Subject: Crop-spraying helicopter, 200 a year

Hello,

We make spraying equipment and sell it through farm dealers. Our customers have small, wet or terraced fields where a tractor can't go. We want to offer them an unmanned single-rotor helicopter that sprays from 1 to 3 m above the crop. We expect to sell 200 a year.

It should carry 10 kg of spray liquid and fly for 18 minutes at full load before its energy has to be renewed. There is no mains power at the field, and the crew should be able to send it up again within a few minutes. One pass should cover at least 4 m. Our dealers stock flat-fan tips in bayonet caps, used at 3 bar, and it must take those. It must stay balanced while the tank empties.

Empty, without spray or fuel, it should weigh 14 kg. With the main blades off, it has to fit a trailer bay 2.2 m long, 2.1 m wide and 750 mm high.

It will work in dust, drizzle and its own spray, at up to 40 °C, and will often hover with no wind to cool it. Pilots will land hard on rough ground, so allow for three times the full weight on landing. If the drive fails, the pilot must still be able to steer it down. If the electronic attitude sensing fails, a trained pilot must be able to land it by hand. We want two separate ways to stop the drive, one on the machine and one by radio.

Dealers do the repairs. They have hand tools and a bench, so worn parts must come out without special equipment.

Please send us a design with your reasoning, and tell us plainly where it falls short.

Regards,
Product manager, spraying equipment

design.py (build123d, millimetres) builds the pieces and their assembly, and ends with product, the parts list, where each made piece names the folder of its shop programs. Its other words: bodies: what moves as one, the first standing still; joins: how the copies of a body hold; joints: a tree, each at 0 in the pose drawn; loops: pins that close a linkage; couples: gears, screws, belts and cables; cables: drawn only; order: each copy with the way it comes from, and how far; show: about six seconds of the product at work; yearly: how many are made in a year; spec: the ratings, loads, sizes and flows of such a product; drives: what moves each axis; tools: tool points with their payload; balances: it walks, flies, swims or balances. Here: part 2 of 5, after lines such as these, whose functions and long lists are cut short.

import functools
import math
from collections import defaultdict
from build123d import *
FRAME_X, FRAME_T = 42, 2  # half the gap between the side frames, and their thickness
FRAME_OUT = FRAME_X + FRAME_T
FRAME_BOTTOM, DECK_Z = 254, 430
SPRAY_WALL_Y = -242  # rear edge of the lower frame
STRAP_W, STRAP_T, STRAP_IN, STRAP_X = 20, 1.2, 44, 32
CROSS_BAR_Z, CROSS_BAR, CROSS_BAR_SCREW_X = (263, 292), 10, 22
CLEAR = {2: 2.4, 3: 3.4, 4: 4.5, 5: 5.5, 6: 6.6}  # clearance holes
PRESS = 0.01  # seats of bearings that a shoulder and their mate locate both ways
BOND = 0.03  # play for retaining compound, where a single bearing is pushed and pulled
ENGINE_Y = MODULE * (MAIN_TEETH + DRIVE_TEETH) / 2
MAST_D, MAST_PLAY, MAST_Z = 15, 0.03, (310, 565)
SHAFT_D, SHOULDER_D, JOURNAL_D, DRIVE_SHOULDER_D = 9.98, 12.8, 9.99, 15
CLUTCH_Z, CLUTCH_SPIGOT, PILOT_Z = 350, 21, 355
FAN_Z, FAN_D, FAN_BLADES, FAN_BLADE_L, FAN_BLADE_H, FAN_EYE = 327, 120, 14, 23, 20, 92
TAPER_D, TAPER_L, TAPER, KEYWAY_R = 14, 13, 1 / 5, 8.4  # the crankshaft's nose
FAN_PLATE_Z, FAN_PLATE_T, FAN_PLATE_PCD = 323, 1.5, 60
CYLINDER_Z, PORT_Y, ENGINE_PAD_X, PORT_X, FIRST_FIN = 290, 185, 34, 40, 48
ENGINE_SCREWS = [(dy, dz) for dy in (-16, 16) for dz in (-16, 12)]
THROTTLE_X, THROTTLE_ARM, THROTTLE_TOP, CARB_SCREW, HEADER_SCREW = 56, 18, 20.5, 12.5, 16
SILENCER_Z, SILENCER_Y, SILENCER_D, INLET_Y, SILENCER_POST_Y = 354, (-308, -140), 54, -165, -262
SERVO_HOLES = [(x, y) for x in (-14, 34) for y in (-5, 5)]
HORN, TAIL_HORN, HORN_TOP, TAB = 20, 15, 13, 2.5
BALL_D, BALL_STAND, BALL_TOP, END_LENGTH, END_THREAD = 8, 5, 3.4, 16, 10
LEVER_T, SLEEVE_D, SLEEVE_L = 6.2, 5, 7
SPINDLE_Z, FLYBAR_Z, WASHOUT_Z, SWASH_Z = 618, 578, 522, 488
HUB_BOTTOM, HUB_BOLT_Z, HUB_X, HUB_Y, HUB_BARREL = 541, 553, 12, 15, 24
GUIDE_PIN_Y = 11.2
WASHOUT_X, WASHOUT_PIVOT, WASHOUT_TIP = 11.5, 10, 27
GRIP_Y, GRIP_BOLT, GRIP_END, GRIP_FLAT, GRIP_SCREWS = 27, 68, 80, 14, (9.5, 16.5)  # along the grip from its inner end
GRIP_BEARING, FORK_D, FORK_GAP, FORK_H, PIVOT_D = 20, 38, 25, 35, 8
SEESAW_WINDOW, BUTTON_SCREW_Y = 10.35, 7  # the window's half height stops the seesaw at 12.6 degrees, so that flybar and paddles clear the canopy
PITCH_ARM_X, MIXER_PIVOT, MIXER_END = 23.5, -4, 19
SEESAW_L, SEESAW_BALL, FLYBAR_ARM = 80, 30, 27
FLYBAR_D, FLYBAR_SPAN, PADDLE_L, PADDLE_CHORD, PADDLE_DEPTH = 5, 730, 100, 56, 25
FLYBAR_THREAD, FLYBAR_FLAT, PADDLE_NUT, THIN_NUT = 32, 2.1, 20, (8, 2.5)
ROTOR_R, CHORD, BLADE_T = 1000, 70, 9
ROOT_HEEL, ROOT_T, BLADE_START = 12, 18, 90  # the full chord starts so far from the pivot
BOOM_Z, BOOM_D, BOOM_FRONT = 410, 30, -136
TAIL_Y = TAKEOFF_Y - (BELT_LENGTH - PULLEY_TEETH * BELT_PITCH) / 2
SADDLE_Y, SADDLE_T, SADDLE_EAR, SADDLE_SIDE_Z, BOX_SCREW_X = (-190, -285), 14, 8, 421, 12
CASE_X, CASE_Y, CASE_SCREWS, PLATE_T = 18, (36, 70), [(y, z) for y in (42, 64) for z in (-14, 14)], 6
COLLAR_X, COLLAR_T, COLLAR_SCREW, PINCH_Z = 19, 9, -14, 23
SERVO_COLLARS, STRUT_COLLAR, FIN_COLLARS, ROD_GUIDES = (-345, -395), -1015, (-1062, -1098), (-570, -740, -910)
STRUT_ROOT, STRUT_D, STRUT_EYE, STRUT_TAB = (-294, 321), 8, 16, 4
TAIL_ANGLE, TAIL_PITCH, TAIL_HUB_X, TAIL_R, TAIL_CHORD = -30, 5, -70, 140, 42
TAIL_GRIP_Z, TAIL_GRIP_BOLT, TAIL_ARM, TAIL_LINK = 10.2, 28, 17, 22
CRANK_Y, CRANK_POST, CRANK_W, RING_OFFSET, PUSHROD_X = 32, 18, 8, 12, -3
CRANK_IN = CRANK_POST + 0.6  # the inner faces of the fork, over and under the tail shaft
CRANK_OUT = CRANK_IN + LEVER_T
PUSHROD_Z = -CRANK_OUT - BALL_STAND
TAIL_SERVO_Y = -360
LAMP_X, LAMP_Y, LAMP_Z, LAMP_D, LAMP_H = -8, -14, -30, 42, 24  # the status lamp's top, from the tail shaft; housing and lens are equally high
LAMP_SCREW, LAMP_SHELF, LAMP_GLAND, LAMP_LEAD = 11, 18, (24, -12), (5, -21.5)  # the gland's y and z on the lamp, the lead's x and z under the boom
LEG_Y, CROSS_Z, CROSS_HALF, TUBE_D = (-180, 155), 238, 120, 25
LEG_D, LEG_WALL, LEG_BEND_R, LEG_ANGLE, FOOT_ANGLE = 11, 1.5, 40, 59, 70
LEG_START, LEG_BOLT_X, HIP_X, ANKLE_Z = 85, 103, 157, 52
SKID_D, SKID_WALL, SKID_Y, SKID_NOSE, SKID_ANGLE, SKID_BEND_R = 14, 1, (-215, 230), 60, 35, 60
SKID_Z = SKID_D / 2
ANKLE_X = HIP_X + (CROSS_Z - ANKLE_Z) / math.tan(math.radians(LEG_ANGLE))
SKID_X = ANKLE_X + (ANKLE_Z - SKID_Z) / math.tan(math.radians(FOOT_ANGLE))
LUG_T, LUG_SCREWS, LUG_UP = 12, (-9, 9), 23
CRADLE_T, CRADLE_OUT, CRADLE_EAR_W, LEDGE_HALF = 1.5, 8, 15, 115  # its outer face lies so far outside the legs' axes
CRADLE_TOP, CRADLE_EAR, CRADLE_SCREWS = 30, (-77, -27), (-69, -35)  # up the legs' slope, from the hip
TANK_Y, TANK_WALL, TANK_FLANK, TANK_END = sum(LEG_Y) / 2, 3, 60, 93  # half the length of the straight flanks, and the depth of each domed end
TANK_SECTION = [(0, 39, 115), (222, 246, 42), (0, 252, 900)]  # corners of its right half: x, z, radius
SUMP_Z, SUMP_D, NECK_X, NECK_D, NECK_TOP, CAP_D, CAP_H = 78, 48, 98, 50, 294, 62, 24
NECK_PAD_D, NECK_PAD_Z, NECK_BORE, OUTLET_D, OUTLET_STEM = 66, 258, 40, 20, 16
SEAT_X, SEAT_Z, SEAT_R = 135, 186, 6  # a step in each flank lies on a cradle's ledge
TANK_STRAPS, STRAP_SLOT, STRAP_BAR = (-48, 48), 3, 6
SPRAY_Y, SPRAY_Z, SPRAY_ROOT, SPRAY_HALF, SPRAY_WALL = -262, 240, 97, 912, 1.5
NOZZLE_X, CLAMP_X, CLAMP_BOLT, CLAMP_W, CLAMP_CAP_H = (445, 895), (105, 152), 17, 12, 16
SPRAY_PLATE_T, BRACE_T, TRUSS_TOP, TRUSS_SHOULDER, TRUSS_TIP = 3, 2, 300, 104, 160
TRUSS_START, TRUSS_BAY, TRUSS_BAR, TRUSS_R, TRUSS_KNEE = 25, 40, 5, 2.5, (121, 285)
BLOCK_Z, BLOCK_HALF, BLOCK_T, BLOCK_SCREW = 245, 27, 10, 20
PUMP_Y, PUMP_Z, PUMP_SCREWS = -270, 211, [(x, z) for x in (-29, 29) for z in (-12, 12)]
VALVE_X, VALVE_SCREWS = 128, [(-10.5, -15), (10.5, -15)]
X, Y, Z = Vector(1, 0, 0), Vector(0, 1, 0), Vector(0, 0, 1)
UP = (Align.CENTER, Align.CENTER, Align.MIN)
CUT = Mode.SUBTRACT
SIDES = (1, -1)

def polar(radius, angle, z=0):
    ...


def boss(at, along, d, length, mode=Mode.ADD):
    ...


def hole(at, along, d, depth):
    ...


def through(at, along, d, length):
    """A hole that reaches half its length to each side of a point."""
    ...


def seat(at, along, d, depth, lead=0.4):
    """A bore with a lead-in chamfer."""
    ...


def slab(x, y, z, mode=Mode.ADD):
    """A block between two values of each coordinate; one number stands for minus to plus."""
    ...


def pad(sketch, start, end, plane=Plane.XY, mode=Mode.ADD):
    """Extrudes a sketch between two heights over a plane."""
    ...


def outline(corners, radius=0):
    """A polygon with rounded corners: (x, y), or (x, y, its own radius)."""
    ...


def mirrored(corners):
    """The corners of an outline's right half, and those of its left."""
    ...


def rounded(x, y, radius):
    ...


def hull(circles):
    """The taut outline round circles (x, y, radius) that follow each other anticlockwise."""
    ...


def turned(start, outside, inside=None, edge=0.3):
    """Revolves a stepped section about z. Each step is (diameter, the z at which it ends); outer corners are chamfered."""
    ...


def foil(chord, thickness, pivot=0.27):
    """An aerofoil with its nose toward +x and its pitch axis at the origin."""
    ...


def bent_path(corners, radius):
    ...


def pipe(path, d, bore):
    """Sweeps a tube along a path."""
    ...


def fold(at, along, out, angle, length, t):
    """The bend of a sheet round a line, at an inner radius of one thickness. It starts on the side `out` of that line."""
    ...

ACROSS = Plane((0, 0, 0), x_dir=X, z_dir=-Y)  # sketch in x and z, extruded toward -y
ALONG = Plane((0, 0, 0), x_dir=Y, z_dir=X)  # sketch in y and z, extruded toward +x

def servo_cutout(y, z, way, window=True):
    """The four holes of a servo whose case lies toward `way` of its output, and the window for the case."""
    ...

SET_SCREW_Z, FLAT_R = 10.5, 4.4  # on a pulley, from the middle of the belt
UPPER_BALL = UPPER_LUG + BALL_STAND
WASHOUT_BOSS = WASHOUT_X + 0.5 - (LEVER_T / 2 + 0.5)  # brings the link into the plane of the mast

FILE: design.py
def make_washout_arm():
    link, tip = UPPER_BALL - WASHOUT_PIVOT, -WASHOUT_TIP - WASHOUT_PIVOT
    with BuildPart() as part:
        pad(hull([(0, 0, 4.8), (tip + 1, 2.2, 1), (tip + 1, -2.2, 1), (0, 0, 4.8), (link, 0, 3.5)]), 0, LEVER_T)
        boss((link, 0, 0), -Z, 6.6, WASHOUT_BOSS)
        hole((0, 0, 0), Z, SLEEVE_D, LEVER_T)
        hole((link, 0, -WASHOUT_BOSS), Z, 3, 9)
        hole((tip, 0, LEVER_T / 2), X, 3, 9)
    return part.part


def make_washout_link():
    foot = WASHOUT_Z - SWASH_Z - END_LENGTH
    with BuildPart() as part:
        pad(hull([(0, 0, 4.5), (-2.4, -foot + 0.8, 0.8), (2.4, -foot + 0.8, 0.8)]), -LEVER_T / 2, LEVER_T / 2)
        through((0, 0, 0), Z, SLEEVE_D, LEVER_T)
        hole((0, -foot, 0), Y, 3, 11)
    return part.part


def make_pivot_sleeve():
    """Clamped by an M3 screw; a lever turns on it."""
    with BuildPart() as part:
        turned(0, [(SLEEVE_D - 0.04, SLEEVE_L), (6.8, SLEEVE_L + 1)], [(3.1, SLEEVE_L + 1)], edge=0.2)
    return part.part


SEESAW_Y = HUB_Y - SLEEVE_L


def make_hub():
    """Its origin is the middle of the spindle."""
    bottom, flybar = HUB_BOTTOM - SPINDLE_Z, FLYBAR_Z - SPINDLE_Z
    with BuildPart() as part:
        with BuildSketch(ACROSS.offset(-HUB_Y)) as side_view:
            add(rounded(HUB_X, (bottom, 15), 2))
            Circle(14)
            fillet([v for v in side_view.vertices() if abs(abs(v.X) - HUB_X) < 0.01 and abs(v.Y) < 8], 5.5)
        extrude(amount=2 * HUB_Y)
        boss((0, -HUB_BARREL, 0), Y, 28, 2 * HUB_BARREL)
        pad(rounded(SEESAW_Y + 0.5, (flybar - SEESAW_WINDOW, flybar + SEESAW_WINDOW), 3.2), -HUB_X, HUB_X, ALONG, CUT)  # the seesaw's window
        through((0, 0, 0), Y, 12, 2 * HUB_BARREL)
        hole((0, 0, bottom), Z, MAST_D, 30)
        through((0, 0, HUB_BOLT_Z - SPINDLE_Z), X, 4.1, 2 * HUB_X)
        through((0, 0, flybar), Y, 8.5, 2 * HUB_Y)
        for side in SIDES:
            hole((0, side * BUTTON_SCREW_Y, 15), -Z, 4, 7.5)
            seat((0, side * HUB_BARREL, 0), Y * -side, 15.2, 5.7)  # two damping rings
            seat((0, side * HUB_Y, flybar), Y * -side, 11 - PRESS, 5)  # 685 bearing
            hole((0, side * GUIDE_PIN_Y, bottom), Z, 3, 8)
    return part.part


def make_head_button():
    """A palm brakes the rotor on it; two screws keep it from turning."""
    with BuildPart() as part:
        turned(0, [(24, 3), (36, 7)], [(6, 4.5), (23, 7)], edge=0.4)
        for side in SIDES:
            hole((0, side * BUTTON_SCREW_Y, 0), Z, CLEAR[4], 4.5)
    return part.part


THRUST_AT = GRIP_BEARING + 7  # in the grip: past the outer bearing and its shim
SPINDLE_HALF = GRIP_Y + THRUST_AT + 9


def make_spindle():
    with BuildPart() as part:
        turned(-SPINDLE_HALF, [(SHAFT_D, SPINDLE_HALF)])
        for side in SIDES:
            hole((0, 0, side * SPINDLE_HALF), Z * -side, 6, 19)
    return part.part


def make_ring(d, bore, length):
    with BuildPart() as part:
        turned(0, [(d, length)], [(bore, length)], edge=0)
    return part.part


DAMPER_END, END_WASHER = HUB_BARREL + 0.3, 2.5


def make_damper_spacer():
    return make_ring(13.6, 10.1, GRIP_Y - DAMPER_END)


def make_thrust_shim():
    return make_ring(24, 18, 1)


def make_spindle_washer():
    return make_ring(18, 6.2, END_WASHER)


def make_shaft_washer():
    return make_ring(SHOULDER_D, 6.2, END_WASHER)


def make_flybar_shim():
    return make_ring(6.8, 5.1, 1.5)


def make_grip():
    """Along z from its inner end; the blade's nose lies toward +x. The fork is wider than the bore, so that the bolt clamps solid metal."""
    with BuildPart() as part:
        turned(0, [(30, 38), (FORK_D, GRIP_END)], [(22 - PRESS, 6), (15, GRIP_BEARING), (22 - PRESS, GRIP_BEARING + 6), (24.2, GRIP_END)], edge=0.4)  # two 6900 bearings and a 51100
        slab(GRIP_FLAT, FORK_H / 2, (0, GRIP_END), Mode.INTERSECT)
        pad(rounded(FORK_GAP / 2, (GRIP_BOLT - 20, GRIP_END + 10), 4.2), -20, 20, ALONG, CUT)
        through((0, 0, GRIP_BOLT), Y, PIVOT_D + 0.1, FORK_H)
        for z in GRIP_SCREWS:
            hole((GRIP_FLAT, 0, z), -X, 3, 8)
    return part.part


MIXER_AT = MIXER_PIVOT - GRIP_Y  # along the grip


def make_pitch_arm():
    """Lies on the grip's flat and reaches in beside the hub. Its y is the grip's z."""
    low, high = GRIP_SCREWS[0] - 4.5, GRIP_SCREWS[1] + 4.5
    with BuildPart() as part:
        pad(outline([(GRIP_FLAT, low, 0.6), (17, low - 3, 3), (17, MIXER_AT - 5), (PITCH_ARM_X, MIXER_AT - 5), (PITCH_ARM_X, high), (GRIP_FLAT, high, 0.6)], 1), -4.5, 4.5)
        for y in GRIP_SCREWS:
            hole((PITCH_ARM_X, y, 0), -X, CLEAR[3], 10)
        hole((PITCH_ARM_X, MIXER_AT, 0), -X, 3, 7)
    return part.part


MIXER_ARMS = (MIXER_END - MIXER_PIVOT, -MIXER_END - MIXER_PIVOT)  # to the seesaw's link, to the swashplate's


def make_mixing_arm():
    with BuildPart() as part:
        pad(hull([(0, 0, 4.8), (MIXER_ARMS[1], 0, 3.5), (0, 0, 4.8), (MIXER_ARMS[0], 0, 3.5)]), 0, LEVER_T)
        for x in MIXER_ARMS:
            hole((x, 0, 0), Z, 3, LEVER_T)
        hole((0, 0, 0), Z, SLEEVE_D, LEVER_T)
    return part.part


def make_seesaw():
    """Along z; it teeters about y."""
    half = SEESAW_L / 2
    with BuildPart() as part:
        pad(outline(mirrored([(7, -half, 0), (7, -9), (SEESAW_Y, -6), (SEESAW_Y, 6), (7, 9), (7, half, 0)]), 3), -7, 7, ALONG)
        through((0, 0, 0), Z, 5.6, SEESAW_L)
        through((0, 0, 0), Y, 3, 2 * SEESAW_Y)
        for side in SIDES:
            seat((0, 0, side * half), Z * -side, 11 - PRESS, 5)  # 685 bearing
            hole((0, 0, side * SEESAW_BALL), Y * side, 3, 8)
    return part.part


FLYBAR_HALF = FLYBAR_SPAN / 2 - PADDLE_L + PADDLE_DEPTH
ARM_IN, ARM_W = SEESAW_L / 2 + 1.5, 8


def make_rod(d, length):
    with BuildPart() as part:
        boss((0, 0, 0), Z, d, length)
    return part.part


FLYBAR_FLATS = [(side, FLYBAR_HALF + side * (ARM_IN + ARM_W / 2)) for side in SIDES]  # the way each faces, its middle


def make_flybar():
    """Drawn rod, 5 h8, with M5 ends; two flats clock its arms."""
    with BuildPart() as part:
        boss((0, 0, 0), Z, FLYBAR_D, 2 * FLYBAR_HALF)
        for side, z in FLYBAR_FLATS:
            slab((side * FLYBAR_FLAT, side * FLYBAR_D), FLYBAR_D, (z - 3, z + 3), CUT)
    return part.part


def make_flybar_arm():
    """Set on the flybar, it brings a ball round onto the teeter axis."""
    out = ARM_IN + ARM_W
    with BuildPart() as part:
        pad(outline([(ARM_IN, 9), (ARM_IN, -FLYBAR_ARM + 6, 4), (-4.5, -FLYBAR_ARM + 6), (-4.5, -FLYBAR_ARM), (out, -FLYBAR_ARM, 11), (out, 9)], 1), -4.5, 4.5)
        hole((ARM_IN, 0, 0), X, FLYBAR_D, ARM_W)
        hole((ARM_IN + ARM_W / 2, 0, 0), Y, 4, 9)
        hole((0, -FLYBAR_ARM, 0), Y, 3, 6)
    return part.part


def make_paddle():
    """Screws onto the flybar by a steel nut in its pocket; a second nut locks it at its pitch."""
    with BuildPart() as part:
        pad(foil(PADDLE_CHORD, 9), 0, PADDLE_L)
        pad(outline([(18, 0), (18, PADDLE_L), (-34, PADDLE_L, 8), (-44, 18, 10), (-14, 0)]), -6, 6, ACROSS, Mode.INTERSECT)
        hole((0, 0, 0), Z, FLYBAR_D + 0.2, PADDLE_DEPTH + 2)
        slab(THIN_NUT[0] / 2 + 0.1, 6, (PADDLE_NUT, PADDLE_NUT + THIN_NUT[1] + 0.4), CUT)
    return part.part


BLADE_PIVOT = GRIP_Y + GRIP_BOLT
BLADE_END = ROTOR_R - BLADE_PIVOT


def make_root_washer():
    """One lies on each side of the blade's root and fills the grip's fork"""
    return make_ring(2 * ROOT_HEEL, PIVOT_D + 0.2, (FORK_GAP - ROOT_T) / 2)


# ---------------------------------------------------------------- tail
BOOM_L = BOOM_FRONT - TAIL_Y - CASE_Y[0]
SADDLE_GAP = 0.5


def make_tube(d, wall, length):
    with BuildPart() as part:
        boss((0, 0, 0), Z, d, length)
        hole((0, 0, 0), Z, d - 2 * wall, length)
    return part.part


def make_tail_boom():
    return make_tube(BOOM_D, 1, BOOM_L)


def make_boom_saddle():
    """Spans the frames and pinches the boom, which lies along z. Its screw is driven through a hole in the right frame."""
    top = DECK_Z - BOOM_Z
    with BuildPart() as part:
        pad(outline(mirrored([(SADDLE_EAR, -PINCH_Z - 4.5, 1), (SADDLE_EAR, -18, 2), (COLLAR_X, -9, 12), (COLLAR_X, 5, 5.5), (FRAME_X, 5), (FRAME_X, top)])), -SADDLE_T / 2, SADDLE_T / 2)
        through((0, 0, 0), Z, BOOM_D, SADDLE_T)
        slab(1.5, (-30, 0), SADDLE_T, CUT)
        hole((0, -PINCH_Z, 0), -X, CLEAR[4], SADDLE_EAR)
        hole((0, -PINCH_Z, 0), X, 4, SADDLE_EAR)
        for side in SIDES:
            hole((side * FRAME_X, SADDLE_SIDE_Z - BOOM_Z, 0), X * -side, 4, 11)
            hole((side * BOX_SCREW_X, top, 0), -Y, 3, 8)
    return part.part


def make_half_clamp(bore, bolt, height, width, bolt_hole=CLEAR[4]):
    with BuildPart() as part:
        pad(outline(mirrored([(bolt + 5, SADDLE_GAP, 0.8), (bolt + 5, height, 1.5)])), -width / 2, width / 2)
        through((0, 0, 0), Z, bore, width)
        for side in SIDES:
            hole((side * bolt, 0, 0), Y, bolt_hole, height)
    return part.part


EAR = 6  # half the width over a pinch clamp's ears


def make_boom_collar():
    """Pinches the boom; struts, fin and servo plate screw to its flats."""
    with BuildPart() as part:
        pad(outline(mirrored([(COLLAR_X, -COLLAR_X, 1.5), (COLLAR_X, 9, 12), (EAR, 18, 2), (EAR, PINCH_Z + 4.5, 2)])), -COLLAR_T / 2, COLLAR_T / 2)
        through((0, 0, 0), Z, BOOM_D, COLLAR_T)
        slab(1, (0, 30), COLLAR_T, CUT)
        hole((0, PINCH_Z, 0), X, CLEAR[4], EAR)
        hole((0, PINCH_Z, 0), -X, 4, EAR)
        for side in SIDES:
            hole((side * COLLAR_X, COLLAR_SCREW, 0), X * -side, 4, 9)
    return part.part


CASE_PINCH = (CASE_Y[0] + 8, CASE_Y[1] - 8)


def make_tail_case():
    """Pinches the end of the boom and carries the two bearing plates. Its z runs forward from the tail shaft."""
    with BuildPart() as part:
        pad(outline(mirrored([(CASE_X, -18, 1), (CASE_X, 18, 1), (EAR, 18), (EAR, PINCH_Z + 4.5, 2)])), *CASE_Y)
        seat((0, 0, CASE_Y[1]), -Z, BOOM_D, CASE_Y[1] - CASE_Y[0])
        slab(1.5, (0, 30), CASE_Y, CUT)
        for along in CASE_PINCH:
            hole((0, PINCH_Z, along), X, CLEAR[4], EAR)
            hole((0, PINCH_Z, along), -X, 4, EAR)
        for along, height in CASE_SCREWS:
            for side in SIDES:
                hole((side * CASE_X, height, along), X * -side, 3, 9)
    return part.part


def make_tail_plate():
    with BuildPart() as part:
        pad(hull([(0, 0, 13.5), (CASE_Y[0] + 4, -14, 4), (CASE_Y[1] - 4, -14, 4), (CASE_Y[1] - 4, 14, 4), (CASE_Y[0] + 4, 14, 4)]), 0, PLATE_T)
        seat((0, 0, 0), Z, 19 - PRESS, 5)  # 6800 bearing
        hole((0, 0, 0), Z, 16, PLATE_T)
        with Locations((24, 0), (53, 0)):
            Hole(8)
        with Locations(*CASE_SCREWS):
            Hole(CLEAR[3] / 2)
    return part.part


TAIL_FLAT_R = 3.5


def make_tail_shaft():
    """Its origin is on the boom's axis; the rotor sits toward -z."""
    with BuildPart() as part:
        turned(TAIL_HUB_X - 8, [(7.96, -CASE_X - PLATE_T), (SHAFT_D, -CASE_X), (SHOULDER_D, -11), (SHAFT_D, CASE_X + 4.7)])
        hole((0, 0, CASE_X + 4.7), -Z, 6, 13)
        slab((FLAT_R, 6), 6, [SET_SCREW_Z + s * 3.5 for s in SIDES], CUT)
        slab(6, (-TAIL_FLAT_R, -6), [TAIL_HUB_X + s * 3.5 for s in SIDES], CUT)
    return part.part


TAIL_THRUST = 8  # in the tail grip: past its bearing and web
STUB_D, STUB_END = 6.004, TAIL_GRIP_Z + TAIL_THRUST + 4.5  # 6 k5


def make_tail_hub(stub=STUB_D):
    """Two stub spindles along z; the shaft passes along x"""
    with BuildPart() as part:
        turned(-STUB_END, [(stub, -TAIL_GRIP_Z), (8, -9), (16, 9), (8, TAIL_GRIP_Z), (stub, STUB_END)], edge=0.2)
        through((0, 0, 0), X, 8, 16)
        hole((0, 0, 0), Y, 4, 8)
        for side in SIDES:
            hole((0, 0, side * STUB_END), Z * -side, 4, 10)
    return part.part


TAIL_FORK, TAIL_GRIP_X, TAIL_ROOT_T, TAIL_BUSH_D = 13, 9.5, 6, 7


def make_tail_grip():
    """Along z from its inner end, with its pitch arm toward +y. The fork is wider than the bore, so that its cheeks are whole"""
    end = TAIL_GRIP_BOLT + 7
    with BuildPart() as part:
        boss((0, 0, 0), Z, 21, end)
        slab(TAIL_GRIP_X, 8.5, (0, end), Mode.INTERSECT)
        pad(hull([(0, 0, 7), (0, TAIL_ARM, 3.2)]), 0, 5)
        seat((0, 0, 0), Z, 13 - PRESS, 5)  # 686 bearing
        hole((0, 0, 0), Z, 9, end)
        hole((0, 0, TAIL_THRUST), Z, 12.2, end)  # F6-12M thrust bearing
        pad(rounded(TAIL_FORK / 2, (TAIL_GRIP_BOLT - 11, end + 10), 2.1), -10, 10, ACROSS, CUT)
        through((0, 0, TAIL_GRIP_BOLT), X, 4.1, 2 * TAIL_GRIP_X)
        hole((0, TAIL_ARM, 0), Z, 2, 5)
    return part.part


def make_tail_blade():
    """Along z from its pivot, nose toward +x"""
    tip = TAIL_R - TAIL_GRIP_Z - TAIL_GRIP_BOLT
    with BuildPart() as part:
        pad(foil(TAIL_CHORD, 4.5), 9, tip)
        pad(outline([(6, 9), (13, 24), (13, tip), (-26, tip, 6), (-33, 34, 14), (-6, 9)]), -4, 4, ACROSS, Mode.INTERSECT)
        pad(hull([(0, 0, 10), (0, 26, 5)]), -TAIL_ROOT_T / 2, TAIL_ROOT_T / 2, ACROSS)
        through((0, 0, 0), Y, TAIL_BUSH_D + 0.1, TAIL_ROOT_T)
    return part.part


def make_tail_bush():
    """Two are bonded into the blade's eye. They meet in its middle, and the bolt draws the fork's cheeks onto them, metal on metal"""
    top = TAIL_FORK / 2 - 0.12
    with BuildPart() as part:
        turned(0, [(TAIL_BUSH_D, TAIL_ROOT_T / 2 + 0.02), (13, top)], [(4.1, top)], edge=0.2)
    return part.part


YOKE_T, YOKE_HALF, YOKE_BOSS = 6, 7, RING_OFFSET - 5


def make_slider_sleeve():
    """Slides on the tail shaft. Its origin is the middle of the yoke"""
    seat_end = YOKE_T / 2 + YOKE_BOSS + 5
    with BuildPart() as part:
        turned(-YOKE_T / 2, [(10 + PRESS, seat_end), (SHOULDER_D, seat_end + 1.5)], [(8, seat_end + 1.5)], edge=0.2)
    return part.part


def make_pitch_yoke():
    with BuildPart() as part:
        half = [(YOKE_HALF, 6), (YOKE_HALF, -TAIL_ARM - 4), (0, -TAIL_ARM - 4), (0, 4 - TAIL_ARM)]
        pad(outline(half + [(-x, -y) for x, y in half], 2), -YOKE_T / 2, YOKE_T / 2)
        boss((0, 0, 0), Z, SHOULDER_D, YOKE_T / 2 + YOKE_BOSS)
        through((0, 0, 0), Z, 9.97, 20)
        for side in SIDES:
            hole((0, -side * TAIL_ARM, 0), X * side, 2, YOKE_HALF)
    return part.part


def make_tail_link():
    with BuildPart() as part:
        with BuildSketch():
            with Locations((TAIL_LINK / 2, 0)):
                SlotCenterToCenter(TAIL_LINK, 6.4)
        extrude(amount=3)
        with Locations((0, 0), (TAIL_LINK, 0)):
            Hole(3.5 / 2)
    return part.part


def make_link_sleeve():
    with BuildPart() as part:
        turned(0, [(3.46, 3.2), (5, 3.8)], [(2.1, 3.8)], edge=0)
    return part.part


def make_pitch_ring():
    """Stands still on the slider's bearing. A pin over the shaft and one under it lie in the bellcrank's fork, which thus pushes on the axis"""
    foot = CRANK_POST - 1
    with BuildPart() as part:
        pad(hull([(0, 0, 12), (2.5, foot, 1), (-2.5, foot, 1), (0, 0, 12), (-2.5, -foot, 1), (2.5, -foot, 1)]), -3.5, 3.5)
        seat((0, 0, 3.5), -Z, 19 + BOND, 5.5)
        through((0, 0, 0), Z, 16, 7)
        for side in SIDES:
            hole((0, side * CRANK_POST, 0), Y * -side, 3, 7)
    return part.part


LUG_X = TAIL_HUB_X + TAIL_ARM * math.sin(math.radians(TAIL_PITCH))
YOKE_X = LUG_X + TAIL_LINK
CRANK_X = YOKE_X + RING_OFFSET
CRANK_ARM, CRANK_SLOT = PUSHROD_X - CRANK_X, (3.06, 5.6)  # to the pushrod; width and depth of the slots


def make_bellcrank():
    """A fork that straddles the pitch ring and its own post, with a pivot in each arm. Its origin is level with the tail shaft"""
    tip, heel = -CRANK_Y - CRANK_W / 2, CRANK_W / 2
    upper = [(-11.5, CRANK_IN, 5.2), (heel, CRANK_IN), (heel, CRANK_OUT), (tip, CRANK_OUT), (tip, CRANK_IN), (-17.5, CRANK_IN, 5.2)]
    with BuildPart() as part:
        pad(outline(upper + [(y, -z, *r) for y, z, *r in reversed(upper)]), -CRANK_W / 2, CRANK_W / 2, ALONG)
        slab((0, CRANK_ARM + heel), heel, (-CRANK_OUT, -CRANK_IN))
        slab(CRANK_SLOT[0] / 2, (tip, tip + CRANK_SLOT[1]), CRANK_OUT, CUT)
        through((0, 0, 0), Z, SLEEVE_D, 2 * CRANK_OUT)
        hole((CRANK_ARM, 0, -CRANK_OUT), Z, 3, LEVER_T)
    return part.part


def make_crank_bracket():
    """The bellcrank's post, held by the two rear screws of the left bearing plate. Its origin is on the tail shaft, in the boom's plane"""
    face = -CASE_X - PLATE_T
    with BuildPart() as part:
        pad(rounded((CRANK_Y - 4, CASE_SCREWS[0][0] + 6), CRANK_POST, 0.6), face - 4, face, ALONG)
        pad(rounded((CRANK_Y - 4, CRANK_Y + 4), CRANK_POST, 0.6), CRANK_X - 4, face, ALONG)
        for side, (y, z) in zip(SIDES, CASE_SCREWS):
            hole((CRANK_X, CRANK_Y, side * CRANK_POST), Z * -side, 3, 10)
            hole((face, y, z), -X, CLEAR[3], 4)
    return part.part


LAMP_ARM_X, LAMP_ARM_SCREWS = CASE_X + PLATE_T, CASE_SCREWS[::2]
LAMP_FOLD = (LAMP_ARM_X - FRAME_T, LAMP_Z + 2 * FRAME_T)  # x and z of the bend's axis


def lamp_arm():
    """The bracket's upright arm, in y and z."""
    back, front, end = LAMP_Y - LAMP_SHELF, LAMP_Y + LAMP_SHELF, CASE_Y[1] - 1
    return outline([(back, LAMP_FOLD[1], 0), (front, LAMP_FOLD[1], 0), (front, -22, 2), (end, -22), (end, -8), (back + 12, -8, 10), (back, -20)], 4)


def lamp_shelf():
    """The bracket's shelf, in x and y."""
    back, front = LAMP_Y - LAMP_SHELF, LAMP_Y + LAMP_SHELF
    return outline([(LAMP_FOLD[0], back), (LAMP_FOLD[0], front), (LAMP_X - 12, front, 10), (LAMP_X - 12, back, 10)])


def make_lamp_bracket():
    """Hangs the lamp under the tail shaft, by the two lower screws of the right bearing plate. Its origin is on the tail shaft, in the boom's plane."""
    with BuildPart() as part:
        pad(lamp_arm(), LAMP_ARM_X, LAMP_ARM_X + FRAME_T, ALONG)
        fold((LAMP_FOLD[0], LAMP_Y, LAMP_FOLD[1]), Y, X, 90, 2 * LAMP_SHELF, FRAME_T)
        pad(lamp_shelf(), LAMP_Z, LAMP_Z + FRAME_T)
        for side, (y, z) in zip(SIDES, LAMP_ARM_SCREWS):
            hole((LAMP_ARM_X, y, z), X, CLEAR[3], FRAME_T)
            hole((LAMP_X, LAMP_Y + side * LAMP_SCREW, LAMP_Z), Z, CLEAR[3], FRAME_T)
    return part.part


def make_rod_guide():
    """Has an eye for the pushrod and one for the lamp's lead."""
    with BuildPart() as part:
        pad(hull([(0, 0, BOOM_D / 2 + 2), (PUSHROD_X, PUSHROD_Z, 5), (*LAMP_LEAD, 3.5)]), -4, 4)
        through((0, 0, 0), Z, BOOM_D + 0.3, 8)
        through((PUSHROD_X, PUSHROD_Z, 0), Z, 6, 8)
        through((*LAMP_LEAD, 0), Z, 3, 8)
    return part.part


TAIL_SERVO_Z = BOOM_Z + PUSHROD_Z - TAIL_HORN


def make_servo_plate():
    """Hangs the tail servo under the boom. Its x and y are the helicopter's y and z."""
    front, back = SERVO_COLLARS[0] + 8, SERVO_COLLARS[1] - 8
    with BuildPart() as part:
        pad(rounded((back, front), (TAIL_SERVO_Z - 15, BOOM_Z + COLLAR_SCREW + 7), 5), 0, FRAME_T)
        servo_cutout(TAIL_SERVO_Y, TAIL_SERVO_Z, -1)
        pad(rounded((back + 16, front - 16), (TAIL_SERVO_Z + 18, BOOM_Z + COLLAR_SCREW), 6), 0, FRAME_T, mode=CUT)
        with Locations(*[(y, BOOM_Z + COLLAR_SCREW) for y in SERVO_COLLARS]):
            Hole(CLEAR[4] / 2)
    return part.part


def make_fin():
    """Swept back under the tail rotor, which is still 85 mm off the ground when the fin touches. Its origin is its front screw."""
    root = FIN_COLLARS[1] - FIN_COLLARS[0]
    with BuildPart() as part:
        pad(outline([(21, 12, 6), (root - 8, 12, 5), (root - 12, -8, 20), (-190, -214, 5), (-166, -217, 10)]), 0, FRAME_T)
        with Locations((0, 0), (root, 0)):
            Hole(CLEAR[4] / 2)
    return part.part


STRUT_FROM = Vector(FRAME_OUT + STRUT_TAB / 2, *STRUT_ROOT)
STRUT_TO = Vector(COLLAR_X + STRUT_TAB / 2, STRUT_COLLAR, BOOM_Z + COLLAR_SCREW)
STRUT_SPAN = (STRUT_TO - STRUT_FROM).length
STRUT_LEAN = math.degrees(math.asin((STRUT_FROM.X - STRUT_TO.X) / STRUT_SPAN))


def make_strut():
    return make_tube(STRUT_D, 1, STRUT_SPAN - 2 * STRUT_EYE)


def make_strut_end():
    """Bonded into the strut; its tab is milled at the strut's lean."""
    leaning = Plane.XY.rotated((0, STRUT_LEAN, 0))
    with BuildPart() as part:
        turned(-5.5, [(9.5, STRUT_EYE), (STRUT_D - 2.1, STRUT_EYE + 16)])
        with Locations(leaning):
            with Locations(*[(side * (STRUT_TAB / 2 + 3), 0, -2) for side in SIDES]):
                Box(6, 12, 20, mode=CUT)
        through((0, 0, 0), leaning.x_dir, 4.2, 10)
    return part.part


# ---------------------------------------------------------------- landing gear
def make_cross_tube():
    with BuildPart() as part:
        add(make_tube(TUBE_D, 1.5, 2 * CROSS_HALF))
        for x in (LEG_BOLT_X, FRAME_OUT + LUG_T / 2):
            for side in SIDES:
                through((0, 0, CROSS_HALF + side * x), Y, 4.2, TUBE_D)
    return part.part


LUG_R = 17


def make_gear_lug():
    with BuildPart() as part:
        pad(outline(mirrored([(LUG_R, -LUG_R, 11), (LUG_R, 12, 8), (14, LUG_UP + 5, 4)])), 0, LUG_T)
        hole((0, 0, 0), Z, TUBE_D + 0.1, LUG_T)
        through((0, 0, LUG_T / 2), X, 4.2, 2 * LUG_R)
        with Locations(*[(y, LUG_UP) for y in LUG_SCREWS]):
            Hole(2)
    return part.part


def make_leg_socket():
    depth = LEG_START - CROSS_HALF
    with BuildPart() as part:
        turned(depth, [(TUBE_D - 3.2, 0), (TUBE_D, 4)], [(LEG_D + 0.3, 4)], edge=0.5)
        through((0, 0, LEG_BOLT_X - CROSS_HALF), Y, 4.2, TUBE_D)
    return part.part


LEG_SLOPE, FOOT_SLOPE = (Vector(-math.cos(math.radians(angle)), 0, math.sin(math.radians(angle))) for angle in (LEG_ANGLE, FOOT_ANGLE))  # upward
HIP, SKID_AXIS = Vector(HIP_X, 0, CROSS_Z), Vector(SKID_X, 0, SKID_Z)
LEG_CORNERS = [Vector(LEG_START, 0, CROSS_Z), HIP, Vector(ANKLE_X, 0, ANKLE_Z), SKID_AXIS + FOOT_SLOPE * 4.8]
LEG_HOLES = [(Vector(LEG_BOLT_X, 0, CROSS_Z), 4.2), *[(HIP + LEG_SLOPE * along, 3.2) for along in CRADLE_SCREWS]]


def make_leg():
    """Its foot is notched to the skid. The legs are the gear's springs: tempered to 44 HRC, each bears 110 N m at its socket without a set."""
    with BuildPart() as part:
        pipe(bent_path(LEG_CORNERS, LEG_BEND_R), LEG_D, LEG_D - 2 * LEG_WALL)
        through(SKID_AXIS, Y, SKID_D, LEG_D + 2)
        for at, d in LEG_HOLES:
            through(at, Y, d, LEG_D + 2)
    return part.part


SKID_RISE = Vector(0, math.cos(math.radians(SKID_ANGLE)), math.sin(math.radians(SKID_ANGLE)))
SKID_CORNERS = [Y * SKID_Y[0], Y * SKID_Y[1], Y * SKID_Y[1] + SKID_RISE * SKID_NOSE]


def make_skid():
    with BuildPart() as part:
        pipe(bent_path(SKID_CORNERS, SKID_BEND_R), SKID_D, SKID_D - 2 * SKID_WALL)
    return part.part


# ---------------------------------------------------------------- spray system
def tank_section(inset=0):
    """The tank from behind: a round bottom, flanks that drain to it, round shoulders and a crowned top."""
    bottom, (x, z, radius), crown = TANK_SECTION
    with BuildSketch() as section:
        add(outline([bottom, (x, z, radius), crown, (-x, z, radius)]))
        offset(amount=-inset)
    return section.sketch


TANK_HALF = tank_section().bounding_box().max.X
STRAP_BAR_X = (TANK_HALF + STRAP_T, TANK_HALF + STRAP_T + STRAP_BAR)


@functools.cache
def tank_body(inset):
    """The tank as a solid, `inset` inside its skin: a bowl with domed ends, a step in each flank, the sump, and a pad for the filler neck."""
    section, end = tank_section(inset), TANK_FLANK + TANK_END
    with BuildPart() as dome:
        revolve(Plane.XZ * split(section, Plane.YZ, mode=Mode.PRIVATE), Axis.Z, 180)
        scale(by=(1, (TANK_END - inset) / (TANK_HALF - inset), 1), about=(0, 0, 0))
    with BuildPart() as part:
        pad(section, -TANK_FLANK, TANK_FLANK, ACROSS)
        with PolarLocations(0, 2):
            add(Pos(0, TANK_FLANK) * dome.part)
        for side in SIDES:
            pad(rounded(sorted((side * (SEAT_X - inset), side * 2 * SEAT_X)), (SUMP_Z, SEAT_Z + inset), SEAT_R + inset), -end, end, ACROSS, CUT)
            fillet(part.edges(Select.NEW), SEAT_R - inset)
        revolve(Plane.XZ * outline([(0, SUMP_Z + inset), (SUMP_D / 2 - inset, SUMP_Z + inset, 6 - inset), (SUMP_D / 2 + 10 - inset, SUMP_Z + 30), (0, SUMP_Z + 30)]), Axis.Z)
        boss((NECK_X, 0, NECK_PAD_Z - inset), -Z, NECK_PAD_D - 2 * inset, 30)
        fillet(part.edges(Select.NEW), 3 + inset)
        fillet(part.edges().group_by(Axis.Z)[-1], 4 - inset)
    return part.part


def make_spray_tank():
    with BuildPart() as part:
        add(tank_body(0))
        add(tank_body(TANK_WALL), mode=CUT)
        hole((NECK_X, 0, NECK_PAD_Z), -Z, NECK_BORE, 6)
        hole((0, 0, SUMP_Z), Z, OUTLET_D, 6)
    return part.part


# The cradle's x runs along the helicopter, its y up the legs' slope and its z outward; its origin is midway between the hips
CRADLE_PLACE = Location(Plane(HIP, x_dir=Y, z_dir=Y.cross(LEG_SLOPE)))
CRADLE_HALF, CRADLE_IN = (LEG_Y[1] - LEG_Y[0] - LEG_D) / 2, CRADLE_OUT - CRADLE_T
EAR_FOLD = CRADLE_HALF - 2 * CRADLE_T  # where the bends of the ears and of the ledge begin
LEDGE_FOLD = (SEAT_Z + CRADLE_T - CROSS_Z + (CRADLE_IN - CRADLE_T) * LEG_SLOPE.X) / LEG_SLOPE.Z
LEDGE_ROOT = HIP_X + LEDGE_FOLD * LEG_SLOPE.X + (CRADLE_IN - CRADLE_T) * LEG_SLOPE.Z  # from the helicopter's middle


def cradle_side():
    """The cradle's sloping side, whose lower edge arches down to the ears."""
    return outline(mirrored([(LEDGE_HALF, LEDGE_FOLD), (LEDGE_HALF, LEDGE_FOLD + 3, 1), (LEDGE_HALF + 12, LEDGE_FOLD + 3, 12), (EAR_FOLD - 10, CRADLE_EAR[0], 8), (EAR_FOLD, CRADLE_EAR[0]),
                             (EAR_FOLD, CRADLE_EAR[1]), (EAR_FOLD - 4, CRADLE_EAR[1], 1.5), (EAR_FOLD - 12, CRADLE_TOP, 12)]))


def cradle_ear():
    """An ear, from its bend (x = 0) inward."""
    tip = CRADLE_EAR_W - 2 * CRADLE_T
    with BuildSketch() as ear:
        add(outline([(0, CRADLE_EAR[0]), (tip, CRADLE_EAR[0], 4), (tip, CRADLE_EAR[1], 4), (0, CRADLE_EAR[1])]))
        with Locations(*[(CRADLE_IN - CRADLE_T, along) for along in CRADLE_SCREWS]):
            Circle(CLEAR[3] / 2, mode=CUT)
    return ear.sketch


def cradle_ledge():
    """The ledge, from its bend (y = 0) inward. Each strap is looped round the bar between two slots"""
    tip = LEDGE_ROOT - SEAT_X - SEAT_R
    with BuildSketch() as ledge:
        add(outline(mirrored([(LEDGE_HALF, 0), (LEDGE_HALF - 25, tip, 12)])))
        with Locations(*[(y, LEDGE_ROOT - x - side * STRAP_SLOT / 2) for y in TANK_STRAPS for x, side in zip(STRAP_BAR_X[::-1], SIDES)]):
            SlotCenterToCenter(STRAP_W, STRAP_SLOT, mode=CUT)
    return ledge.sketch

def make_tank_cradle():
    """Spans a front and a rear leg, and carries the tank on a level ledge. One piece serves both sides."""
    axis = Vector(0, LEDGE_FOLD, CRADLE_IN - CRADLE_T)
    with BuildPart() as part:
        pad(cradle_side(), CRADLE_IN, CRADLE_OUT)
        for side in SIDES:
            fold((side * EAR_FOLD, sum(CRADLE_EAR) / 2, axis.Z), Y * side, Z, 90, CRADLE_EAR[1] - CRADLE_EAR[0], CRADLE_T)
            pad(cradle_ear(), *sorted((side * (CRADLE_HALF - CRADLE_T), side * CRADLE_HALF)), Plane((0, 0, axis.Z), x_dir=-Z, z_dir=X))
        fold(axis, X, Z, 180 - LEG_ANGLE, 2 * LEDGE_HALF, CRADLE_T)
        pad(cradle_ledge(), -2 * CRADLE_T, -CRADLE_T, Plane(axis, x_dir=X, z_dir=(0, LEG_SLOPE.Z, -LEG_SLOPE.X)))
    return part.part


CLAMP_H = SPRAY_WALL_Y - SPRAY_PLATE_T - SPRAY_Y
CLAMP_SPOTS = [(side * x, SPRAY_Z + end * CLAMP_BOLT) for side in SIDES for x in CLAMP_X for end in SIDES]
BLOCK_SPOTS = [(side * BLOCK_SCREW, BLOCK_Z) for side in SIDES]
TRUSS_CHORD, TRUSS_FOOT = SPRAY_Z + CLAMP_BOLT, SPRAY_Z - 25
TRUSS_EDGE = [(TRUSS_TIP, TRUSS_CHORD + 6), (TRUSS_SHOULDER, TRUSS_TOP)]


def zigzag(height, count):
    """Nodes of a lattice, by turns on the clamps' upper screws and at another height."""
    return [(TRUSS_START + k * TRUSS_BAY / 2, height if k % 2 else TRUSS_CHORD) for k in range(count)]


UPPER_NODES = [*zigzag(TRUSS_TOP - TRUSS_BAR / 2, 5), TRUSS_KNEE, (CLAMP_X[1], TRUSS_CHORD)]
LOWER_NODES = [*zigzag(TRUSS_FOOT + TRUSS_BAR, 4), (CLAMP_X[0] - CLAMP_W / 2, TRUSS_CHORD)]


def lattice(nodes):
    """Cuts a window between each three nodes that follow each other, and its twin on the left."""
    for corners in zip(nodes, nodes[1:], nodes[2:]):
        with BuildSketch() as window:
            add(outline(corners))
            offset(amount=-TRUSS_BAR / 2)
            fillet(window.vertices(), TRUSS_R)
            mirror(about=Plane.YZ)
        pad(window.sketch, 0, SPRAY_PLATE_T, mode=CUT)


def make_spray_plate():
    """The bracket's front lattice: it carries the clamps of both arms, the pump and the valve. Its y is the helicopter's z."""
    with BuildPart() as part:
        pad(outline(mirrored([(38, PUMP_Z - 24), (44, TRUSS_FOOT), (TRUSS_TIP, TRUSS_FOOT), *TRUSS_EDGE]), 6), 0, SPRAY_PLATE_T)
        lattice(UPPER_NODES)
        lattice(LOWER_NODES)
        for d, spots in ((CLEAR[4], CLAMP_SPOTS + BLOCK_SPOTS + [(side * CROSS_BAR_SCREW_X, z) for side in SIDES for z in CROSS_BAR_Z]),
                         (3, [(x, PUMP_Z + z) for x, z in PUMP_SCREWS] + [(VALVE_X + x, SPRAY_Z + z) for x, z in VALVE_SCREWS]), (28, [(0, sum(CROSS_BAR_Z) / 2)])):
            with Locations(*spots):
                Hole(d / 2)
    return part.part


BRACE_SPOTS = [(x, z) for x, z in CLAMP_SPOTS if z > SPRAY_Z]


def make_spray_brace():
    """The rear lattice: it ties the caps of all four clamps to the block, and so makes a box of the bracket."""
    with BuildPart() as part:
        pad(outline(mirrored([(BLOCK_HALF + 1, BLOCK_Z - 7), (BLOCK_HALF + 11, TRUSS_CHORD - 6), (TRUSS_TIP, TRUSS_CHORD - 6), *TRUSS_EDGE]), 5), 0, BRACE_T)
        lattice([(-TRUSS_START, TRUSS_CHORD), (0, UPPER_NODES[1][1]), *UPPER_NODES])
        with Locations(*BRACE_SPOTS, *BLOCK_SPOTS):
            Hole(CLEAR[4] / 2)
    return part.part


BLOCK_DEPTH = CLAMP_H + CLAMP_CAP_H


def make_bracket_block():
    """Lies between the two lattices."""
    with BuildPart() as part:
        slab(BLOCK_HALF, BLOCK_DEPTH / 2, BLOCK_T / 2)
        for x, _ in BLOCK_SPOTS:
            for end in SIDES:
                hole((x, end * BLOCK_DEPTH / 2, 0), Y * -end, 4, 12)
    return part.part


def make_tube_saddle():
    return make_half_clamp(TUBE_D, CLAMP_BOLT, CLAMP_H, CLAMP_W, 4)


def make_tube_cap():
    return make_half_clamp(TUBE_D, CLAMP_BOLT, CLAMP_CAP_H, CLAMP_W)


def make_spray_arm():
    """Ends in two clamps at the bracket. With its nozzles it rings at about 33 Hz, between the rotor's 22.5 and 45 Hz."""
    return make_tube(TUBE_D, SPRAY_WALL, SPRAY_HALF - SPRAY_ROOT)


# ---------------------------------------------------------------- bought parts, to their catalogue sizes
HEADS = {2: (3.8, 1.5), 3: (5.5, 2.5), 4: (7, 3), 6: (10, 5), 8: (13, 6)}  # ISO 4762: head, key
BUTTONS = {3: (5.7, 1.65, 2), 4: (7.6, 2.2, 2.5)}  # ISO 7380: head, its height, key
NUTS = {3: (5.5, 2.4, 4), 4: (7, 3.2, 5), 8: (13, 6.8, 9.2)}  # ISO 10511: flats, hexagon, overall
WASHERS = {4: (4.3, 9, 0.8), 8: (8.4, 16, 1.6)}  # ISO 7089
BEARINGS = {"6002": (15, 32, 9, 20.4), "6200": (10, 30, 9, 16.4), "688": (8, 16, 5, 10.6),
            "6900": (10, 22, 6, 13.8), "6800": (10, 19, 5, 12.9), "685": (5, 11, 5, 6.9), "686": (6, 13, 5, 8.2), "6806": (30, 42, 7, 33.8)}  # bore, outside, width, inner ring


def hexagon(flats, start, end, mode=Mode.ADD):
    with BuildSketch() as sketch:
        RegularPolygon(flats / 2, 6, major_radius=False)
    pad(sketch.sketch, start, end, mode=mode)


def make_screw(d, length):
    with BuildPart() as part:
        turned(-length, [(d, 0), (HEADS[d][0], d)], edge=0)
        hexagon(HEADS[d][1], 0.45 * d, d, CUT)
    return part.part


def make_button_screw(d, length):
    head, height, key = BUTTONS[d]
    with BuildPart() as part:
        revolve(Plane.XZ * outline([(0, -length), (d / 2, -length), (d / 2, 0), (head / 2, 0), (head / 2, 0.15 * height), (0.455 * head, 0.4 * height), (0.3 * head, height), (0, height)]), Axis.Z)
        hexagon(key, 0.3 * height, height, CUT)
    return part.part


def make_tapping_screw(length):
    with BuildPart() as part:
        revolve(Plane.XZ * outline([(0, -length), (0.3, -length), (1.45, 2.3 - length), (1.45, 0), (2.75, 0), (2.75, 1.4), (1.8, 2.4), (0, 2.4)]), Axis.Z)
        slab(1.4, 0.3, (1.1, 3), CUT)
        slab(0.3, 1.4, (1.1, 3), CUT)
    return part.part


def make_set_screw(d, length):
    with BuildPart() as part:
        revolve(Plane.XZ * outline([(0, -length), (0.39 * d, -length), (d / 2, 0.12 * d - length), (d / 2, 0), (0, 0)]), Axis.Z)
        hexagon(d / 2, -0.39 * length, 0, CUT)
    return part.part


def make_lock_nut(d):
    flats, height, overall = NUTS[d]
    with BuildPart() as part:
        hexagon(flats, 0, height)
        boss((0, 0, 0), Z, 0.94 * flats, overall)
        hole((0, 0, 0), Z, d, overall)
    return part.part


def make_thin_nut():
    with BuildPart() as part:
        hexagon(THIN_NUT[0], 0, THIN_NUT[1])
        hole((0, 0, 0), Z, FLYBAR_D, THIN_NUT[1])
    return part.part


def make_plain_ring(d, bore, length):
    with BuildPart() as part:
        turned(0, [(d, length)], [(bore, length)], edge=0)
    return part.part


def make_washer(d):
    return make_plain_ring(WASHERS[d][1], WASHERS[d][0], WASHERS[d][2])


def make_clinch_nut():
    with BuildPart() as part:
        turned(-0.9, [(4.2, 0), (6.3, 1.5)], [(3, 1.5)], edge=0)
    return part.part


def make_dowel(d, length):
    with BuildPart() as part:
        turned(0, [(d, length)], edge=d / 10)
    return part.part


def make_inner_ring(size):
    bore, _, width, shoulder = BEARINGS[size]
    with BuildPart() as part:
        turned(0, [(shoulder, width / 3), (shoulder - 0.6, width * 2 / 3), (shoulder, width)], [(bore, width)], edge=0)
    return part.part


def make_outer_ring(size):
    """With its seals and balls, which run in the inner ring's groove and are drawn as one bead"""
    _, outside, width, shoulder = BEARINGS[size]
    with BuildPart() as part:
        turned(0, [(outside, width)], [(shoulder + 0.1, width / 3 + 0.05), (shoulder - 0.5, width * 2 / 3 - 0.05), (shoulder + 0.1, width)], edge=0)
    return part.part


def make_damping_ring():
    with BuildPart() as part:
        Torus(6.5, 1.5)
    return part.part


def make_blade():
    """Along z from its pivot, nose toward +x. Its skin, core, nose weight and root bush are drawn as one"""
    with BuildPart() as part:
        pad(foil(CHORD, BLADE_T), BLADE_START, BLADE_END)
        pad(outline([(24, 0), (24, BLADE_END, 14), (-56, BLADE_END, 14), (-56, 0)]), -6, 6, ACROSS, Mode.INTERSECT)
        loft([Pos(0, 0, ROOT_HEEL + 2) * foil(26, ROOT_T - 2, 0.42), Pos(0, 0, BLADE_START) * foil(CHORD, BLADE_T)], ruled=True)
        pad(hull([(0, 0, ROOT_HEEL), (0, ROOT_HEEL + 4, ROOT_HEEL)]), -ROOT_T / 2, ROOT_T / 2, ACROSS)
        through((0, 0, 0), Y, PIVOT_D + 0.1, ROOT_T)
    return part.part


def make_swash_ball():
    with BuildPart() as part:
        Sphere(11)
        slab(12, 12, 6, Mode.INTERSECT)
        through((0, 0, 0), Z, MAST_D, 14)
    return part.part


def make_swash_race():
    with BuildPart() as part:
        Cylinder(13, 9)
        Sphere(11.03, mode=CUT)
    return part.part


def make_link_ball():
    """Its cone stands on the lever, toward -z."""
    with BuildPart() as part:
        Sphere(BALL_D / 2)
        slab(5, 5, BALL_TOP, Mode.INTERSECT)
        with Locations((0, 0, -BALL_STAND)):
            Cone(2.6, 2.05, BALL_STAND - BALL_TOP, align=UP)
        through((0, 0, 0), Z, 3.1, 12)
    return part.part


def make_ball_end():
    """Its eye lies about z and its tapped shank along x."""
    with BuildPart() as part:
        Cylinder(5.8, 3.4)
        pad(outline(mirrored([(3, 0), (2.4, 8)])), -1.7, 1.7, Plane.XY.rotated((0, 0, -90)))
        boss((7, 0, 0), X, 5.6, END_LENGTH - 7)
        Sphere(BALL_D / 2 + 0.03, mode=CUT)
        hole((END_LENGTH, 0, 0), -X, 3, END_THREAD - 1)
    return part.part


def make_servo_case():
    """Its origin is on the output's axis, in the upper face of the tabs."""
    with BuildPart() as part:
        pad(rounded((-10, 30), 10, 1.5), -29.5, 7.5)
        pad(rounded((-17.5, 37.5), 9.5, 1.5), -TAB, 0)
        boss((0, 0, 0), Z, 13, 8.5)
        hole((0, 0, 2), Z, 6.1, 7)
        for x, y in SERVO_HOLES:
            through((x, y, 0), Z, CLEAR[3], 6)
    return part.part


def make_servo_shaft():
    with BuildPart() as part:
        boss((0, 0, 2.1), Z, 6, HORN_TOP - 3.1)
        hole((0, 0, HORN_TOP - 1), -Z, 3, 7)
    return part.part


def make_servo_horn(radius):
    """Its hub is splined, 25 teeth."""
    with BuildPart() as part:
        pad(hull([(0, 0, 6), (radius, 0, 3.5)]), HORN_TOP - 4, HORN_TOP)
        hole((0, 0, HORN_TOP - 1), -Z, 6, 3)
        hole((0, 0, HORN_TOP), -Z, 3.2, 1)
        hole((radius, 0, HORN_TOP), -Z, 3, 4)
    return part.part


PORT_AT = PORT_Y - ENGINE_Y
ENGINE_TAPS = ([((side * ENGINE_PAD_X, y, z), side) for side in SIDES for y, z in ENGINE_SCREWS]
               + [((PORT_X, PORT_AT + s * CARB_SCREW, 0), 1) for s in SIDES] + [((-PORT_X, PORT_AT, s * HEADER_SCREW), -1) for s in SIDES])
DECK_TAPS = [polar(FAN_PLATE_PCD / 2, 45 + 90 * k, FAN_PLATE_Z - CYLINDER_Z) for k in range(4)]
PLUG_Y, STARTER_Y = 156, -50


def make_engine():
    """Its origin is where the axes of crankshaft and cylinder cross."""
    deck = FAN_PLATE_Z - CYLINDER_Z
    with BuildPart() as part:
        turned(-34, [(54, -28), (64, 24), (36, deck - 6), (77, deck)], edge=0.8)
        pad(rounded(22, (-22, 18), 6), -ENGINE_PAD_X, ENGINE_PAD_X, ALONG)
        boss((0, 20, 0), Y, 52, 99)
        for k in range(15):
            pad(rounded(PORT_X - 0.5, 31, 6), -FIRST_FIN - 5 * k - 1.5, -FIRST_FIN - 5 * k, ACROSS)  # the barrel's fins
        with Locations((0, 128.5, 0)):
            with GridLocations(6, 1, 13, 1):
                Box(1.5, 19, 58)  # the head's
        boss((-PORT_X, PORT_AT, 0), X, 24, 2 * PORT_X)
        for side in SIDES:
            pad(rounded((PORT_AT - 17.5, PORT_AT + 17.5), 21, 6), side * (PORT_X - 2) - 2, side * (PORT_X - 2) + 2, ALONG)
        for at, side in ENGINE_TAPS[-4:]:
            boss(at, X * -side, 7, 13)
        for at in DECK_TAPS:
            hole(at, -Z, 3, 6)
        boss((0, 118, 0), Y, 19, PLUG_Y - 118)  # spark plug and cap
        boss((0, STARTER_Y, -32), Z, 32, 54)  # starter motor
        slab(12, (STARTER_Y, -20), (-32, -18))
        hole((0, 0, deck), -Z, 15.1, deck - 10)
        hole((PORT_X, PORT_AT, 0), -X, 14, 14)
        hole((-PORT_X, PORT_AT, 0), X, 20, 14)
        for at, side in ENGINE_TAPS:
            hole(at, X * -side, 4, 12)
    return part.part


CRANK_THREAD = (FAN_Z + TAPER_L - 1 - CYLINDER_Z, CLUTCH_Z + 3 - CYLINDER_Z)


def make_crankshaft():
    fan = FAN_Z - CYLINDER_Z
    with BuildPart() as part:
        turned(10.1, [(15, fan - 1), (8, CRANK_THREAD[1])], edge=0)
        with Locations((0, 0, fan - 1)):
            Cone((TAPER_D + TAPER) / 2, (TAPER_D - TAPER * (TAPER_L - 1)) / 2, TAPER_L, align=UP)
        slab((0, KEYWAY_R - 0.1), 1.98, (fan + 1, fan + TAPER_L - 2))  # key
    return part.part


CARB_L, SPINDLE_X = 32, THROTTLE_X - PORT_X


def make_carburettor():
    with BuildPart() as part:
        pad(rounded(17, 16, 4), 0, CARB_L, ALONG)
        boss((CARB_L, 0, 0), X, 17, 14)
        boss((SPINDLE_X, 0, -16), -Z, 16, 6)  # primer bulb
        boss((SPINDLE_X + 6, 17, -8), Y, 4, 8)  # fuel nipple
        hole((0, 0, 0), X, 14, CARB_L + 14)
        hole((SPINDLE_X, 0, 16), -Z, 5.1, 28)
        for side in SIDES:
            hole((0, side * CARB_SCREW, 0), X, CLEAR[4], CARB_L)
    return part.part


def make_throttle_lever():
    with BuildPart() as part:
        boss((0, 0, -11.9), Z, 5, THROTTLE_TOP + 11)
        pad(hull([(0, 0, 5), (THROTTLE_ARM, 0, 3.5)]), THROTTLE_TOP - 4, THROTTLE_TOP)
        hole((THROTTLE_ARM, 0, THROTTLE_TOP), -Z, 3, 4)
    return part.part


def make_air_filter():
    with BuildPart() as part:
        turned(0, [(24, 8), (46, 11), (42, 27), (44, 30)], edge=0.8)
        hole((0, 0, 0), Z, 17, 26)
    return part.part


HEADER_X, HEADER_D = -84, 22


def make_header():
    """From the exhaust port back along the left frame to the silencer."""
    corners = [(-PORT_X - 3, PORT_Y, CYLINDER_Z), (HEADER_X, PORT_Y, CYLINDER_Z), (HEADER_X, -70, CYLINDER_Z), (HEADER_X, INLET_Y, SILENCER_Z), (-24, INLET_Y, SILENCER_Z)]
    with BuildPart() as part:
        pipe(bent_path(corners, 30), HEADER_D, HEADER_D - 2)
        pad(hull([(PORT_Y, CYLINDER_Z + HEADER_SCREW, 5), (PORT_Y - 1, CYLINDER_Z, 14), (PORT_Y, CYLINDER_Z - HEADER_SCREW, 5), (PORT_Y + 1, CYLINDER_Z, 14)]), -PORT_X - 3, -PORT_X, ALONG)
        hole((-PORT_X, PORT_Y, CYLINDER_Z), -X, HEADER_D - 2, 3)
        for side in SIDES:
            hole((-PORT_X, PORT_Y, CYLINDER_Z + side * HEADER_SCREW), -X, CLEAR[4], 3)
    return part.part


def make_silencer():
    """Its origin is on its axis, in the plane of the mast."""
    rear, front = SILENCER_Y
    with BuildPart() as part:
        boss((0, rear, 0), Y, SILENCER_D, front - rear)
        fillet(part.edges().filter_by(GeomType.CIRCLE).group_by(Axis.Y)[0], 18)
        pipe(bent_path([(0, rear + 4, 0), (0, rear - 10, 0), (0, rear - 21, -19)], 11), 15, 12)  # blows down, clear of the tail servo
        boss((0, INLET_Y, 0), -X, HEADER_D + 4, 40)
        boss((-FRAME_X, SILENCER_POST_Y, 0), X, 10, 2 * FRAME_X)
        hole((0, rear + 18, 0), Y, SILENCER_D - 3, front - rear - 20)
        hole((0, rear - 1, 0), Y, 11.8, 21)
        hole((0, INLET_Y, 0), -X, HEADER_D, 40)
        for side in SIDES:
            hole((side * FRAME_X, SILENCER_POST_Y, 0), X * -side, 4, 12)
    return part.part
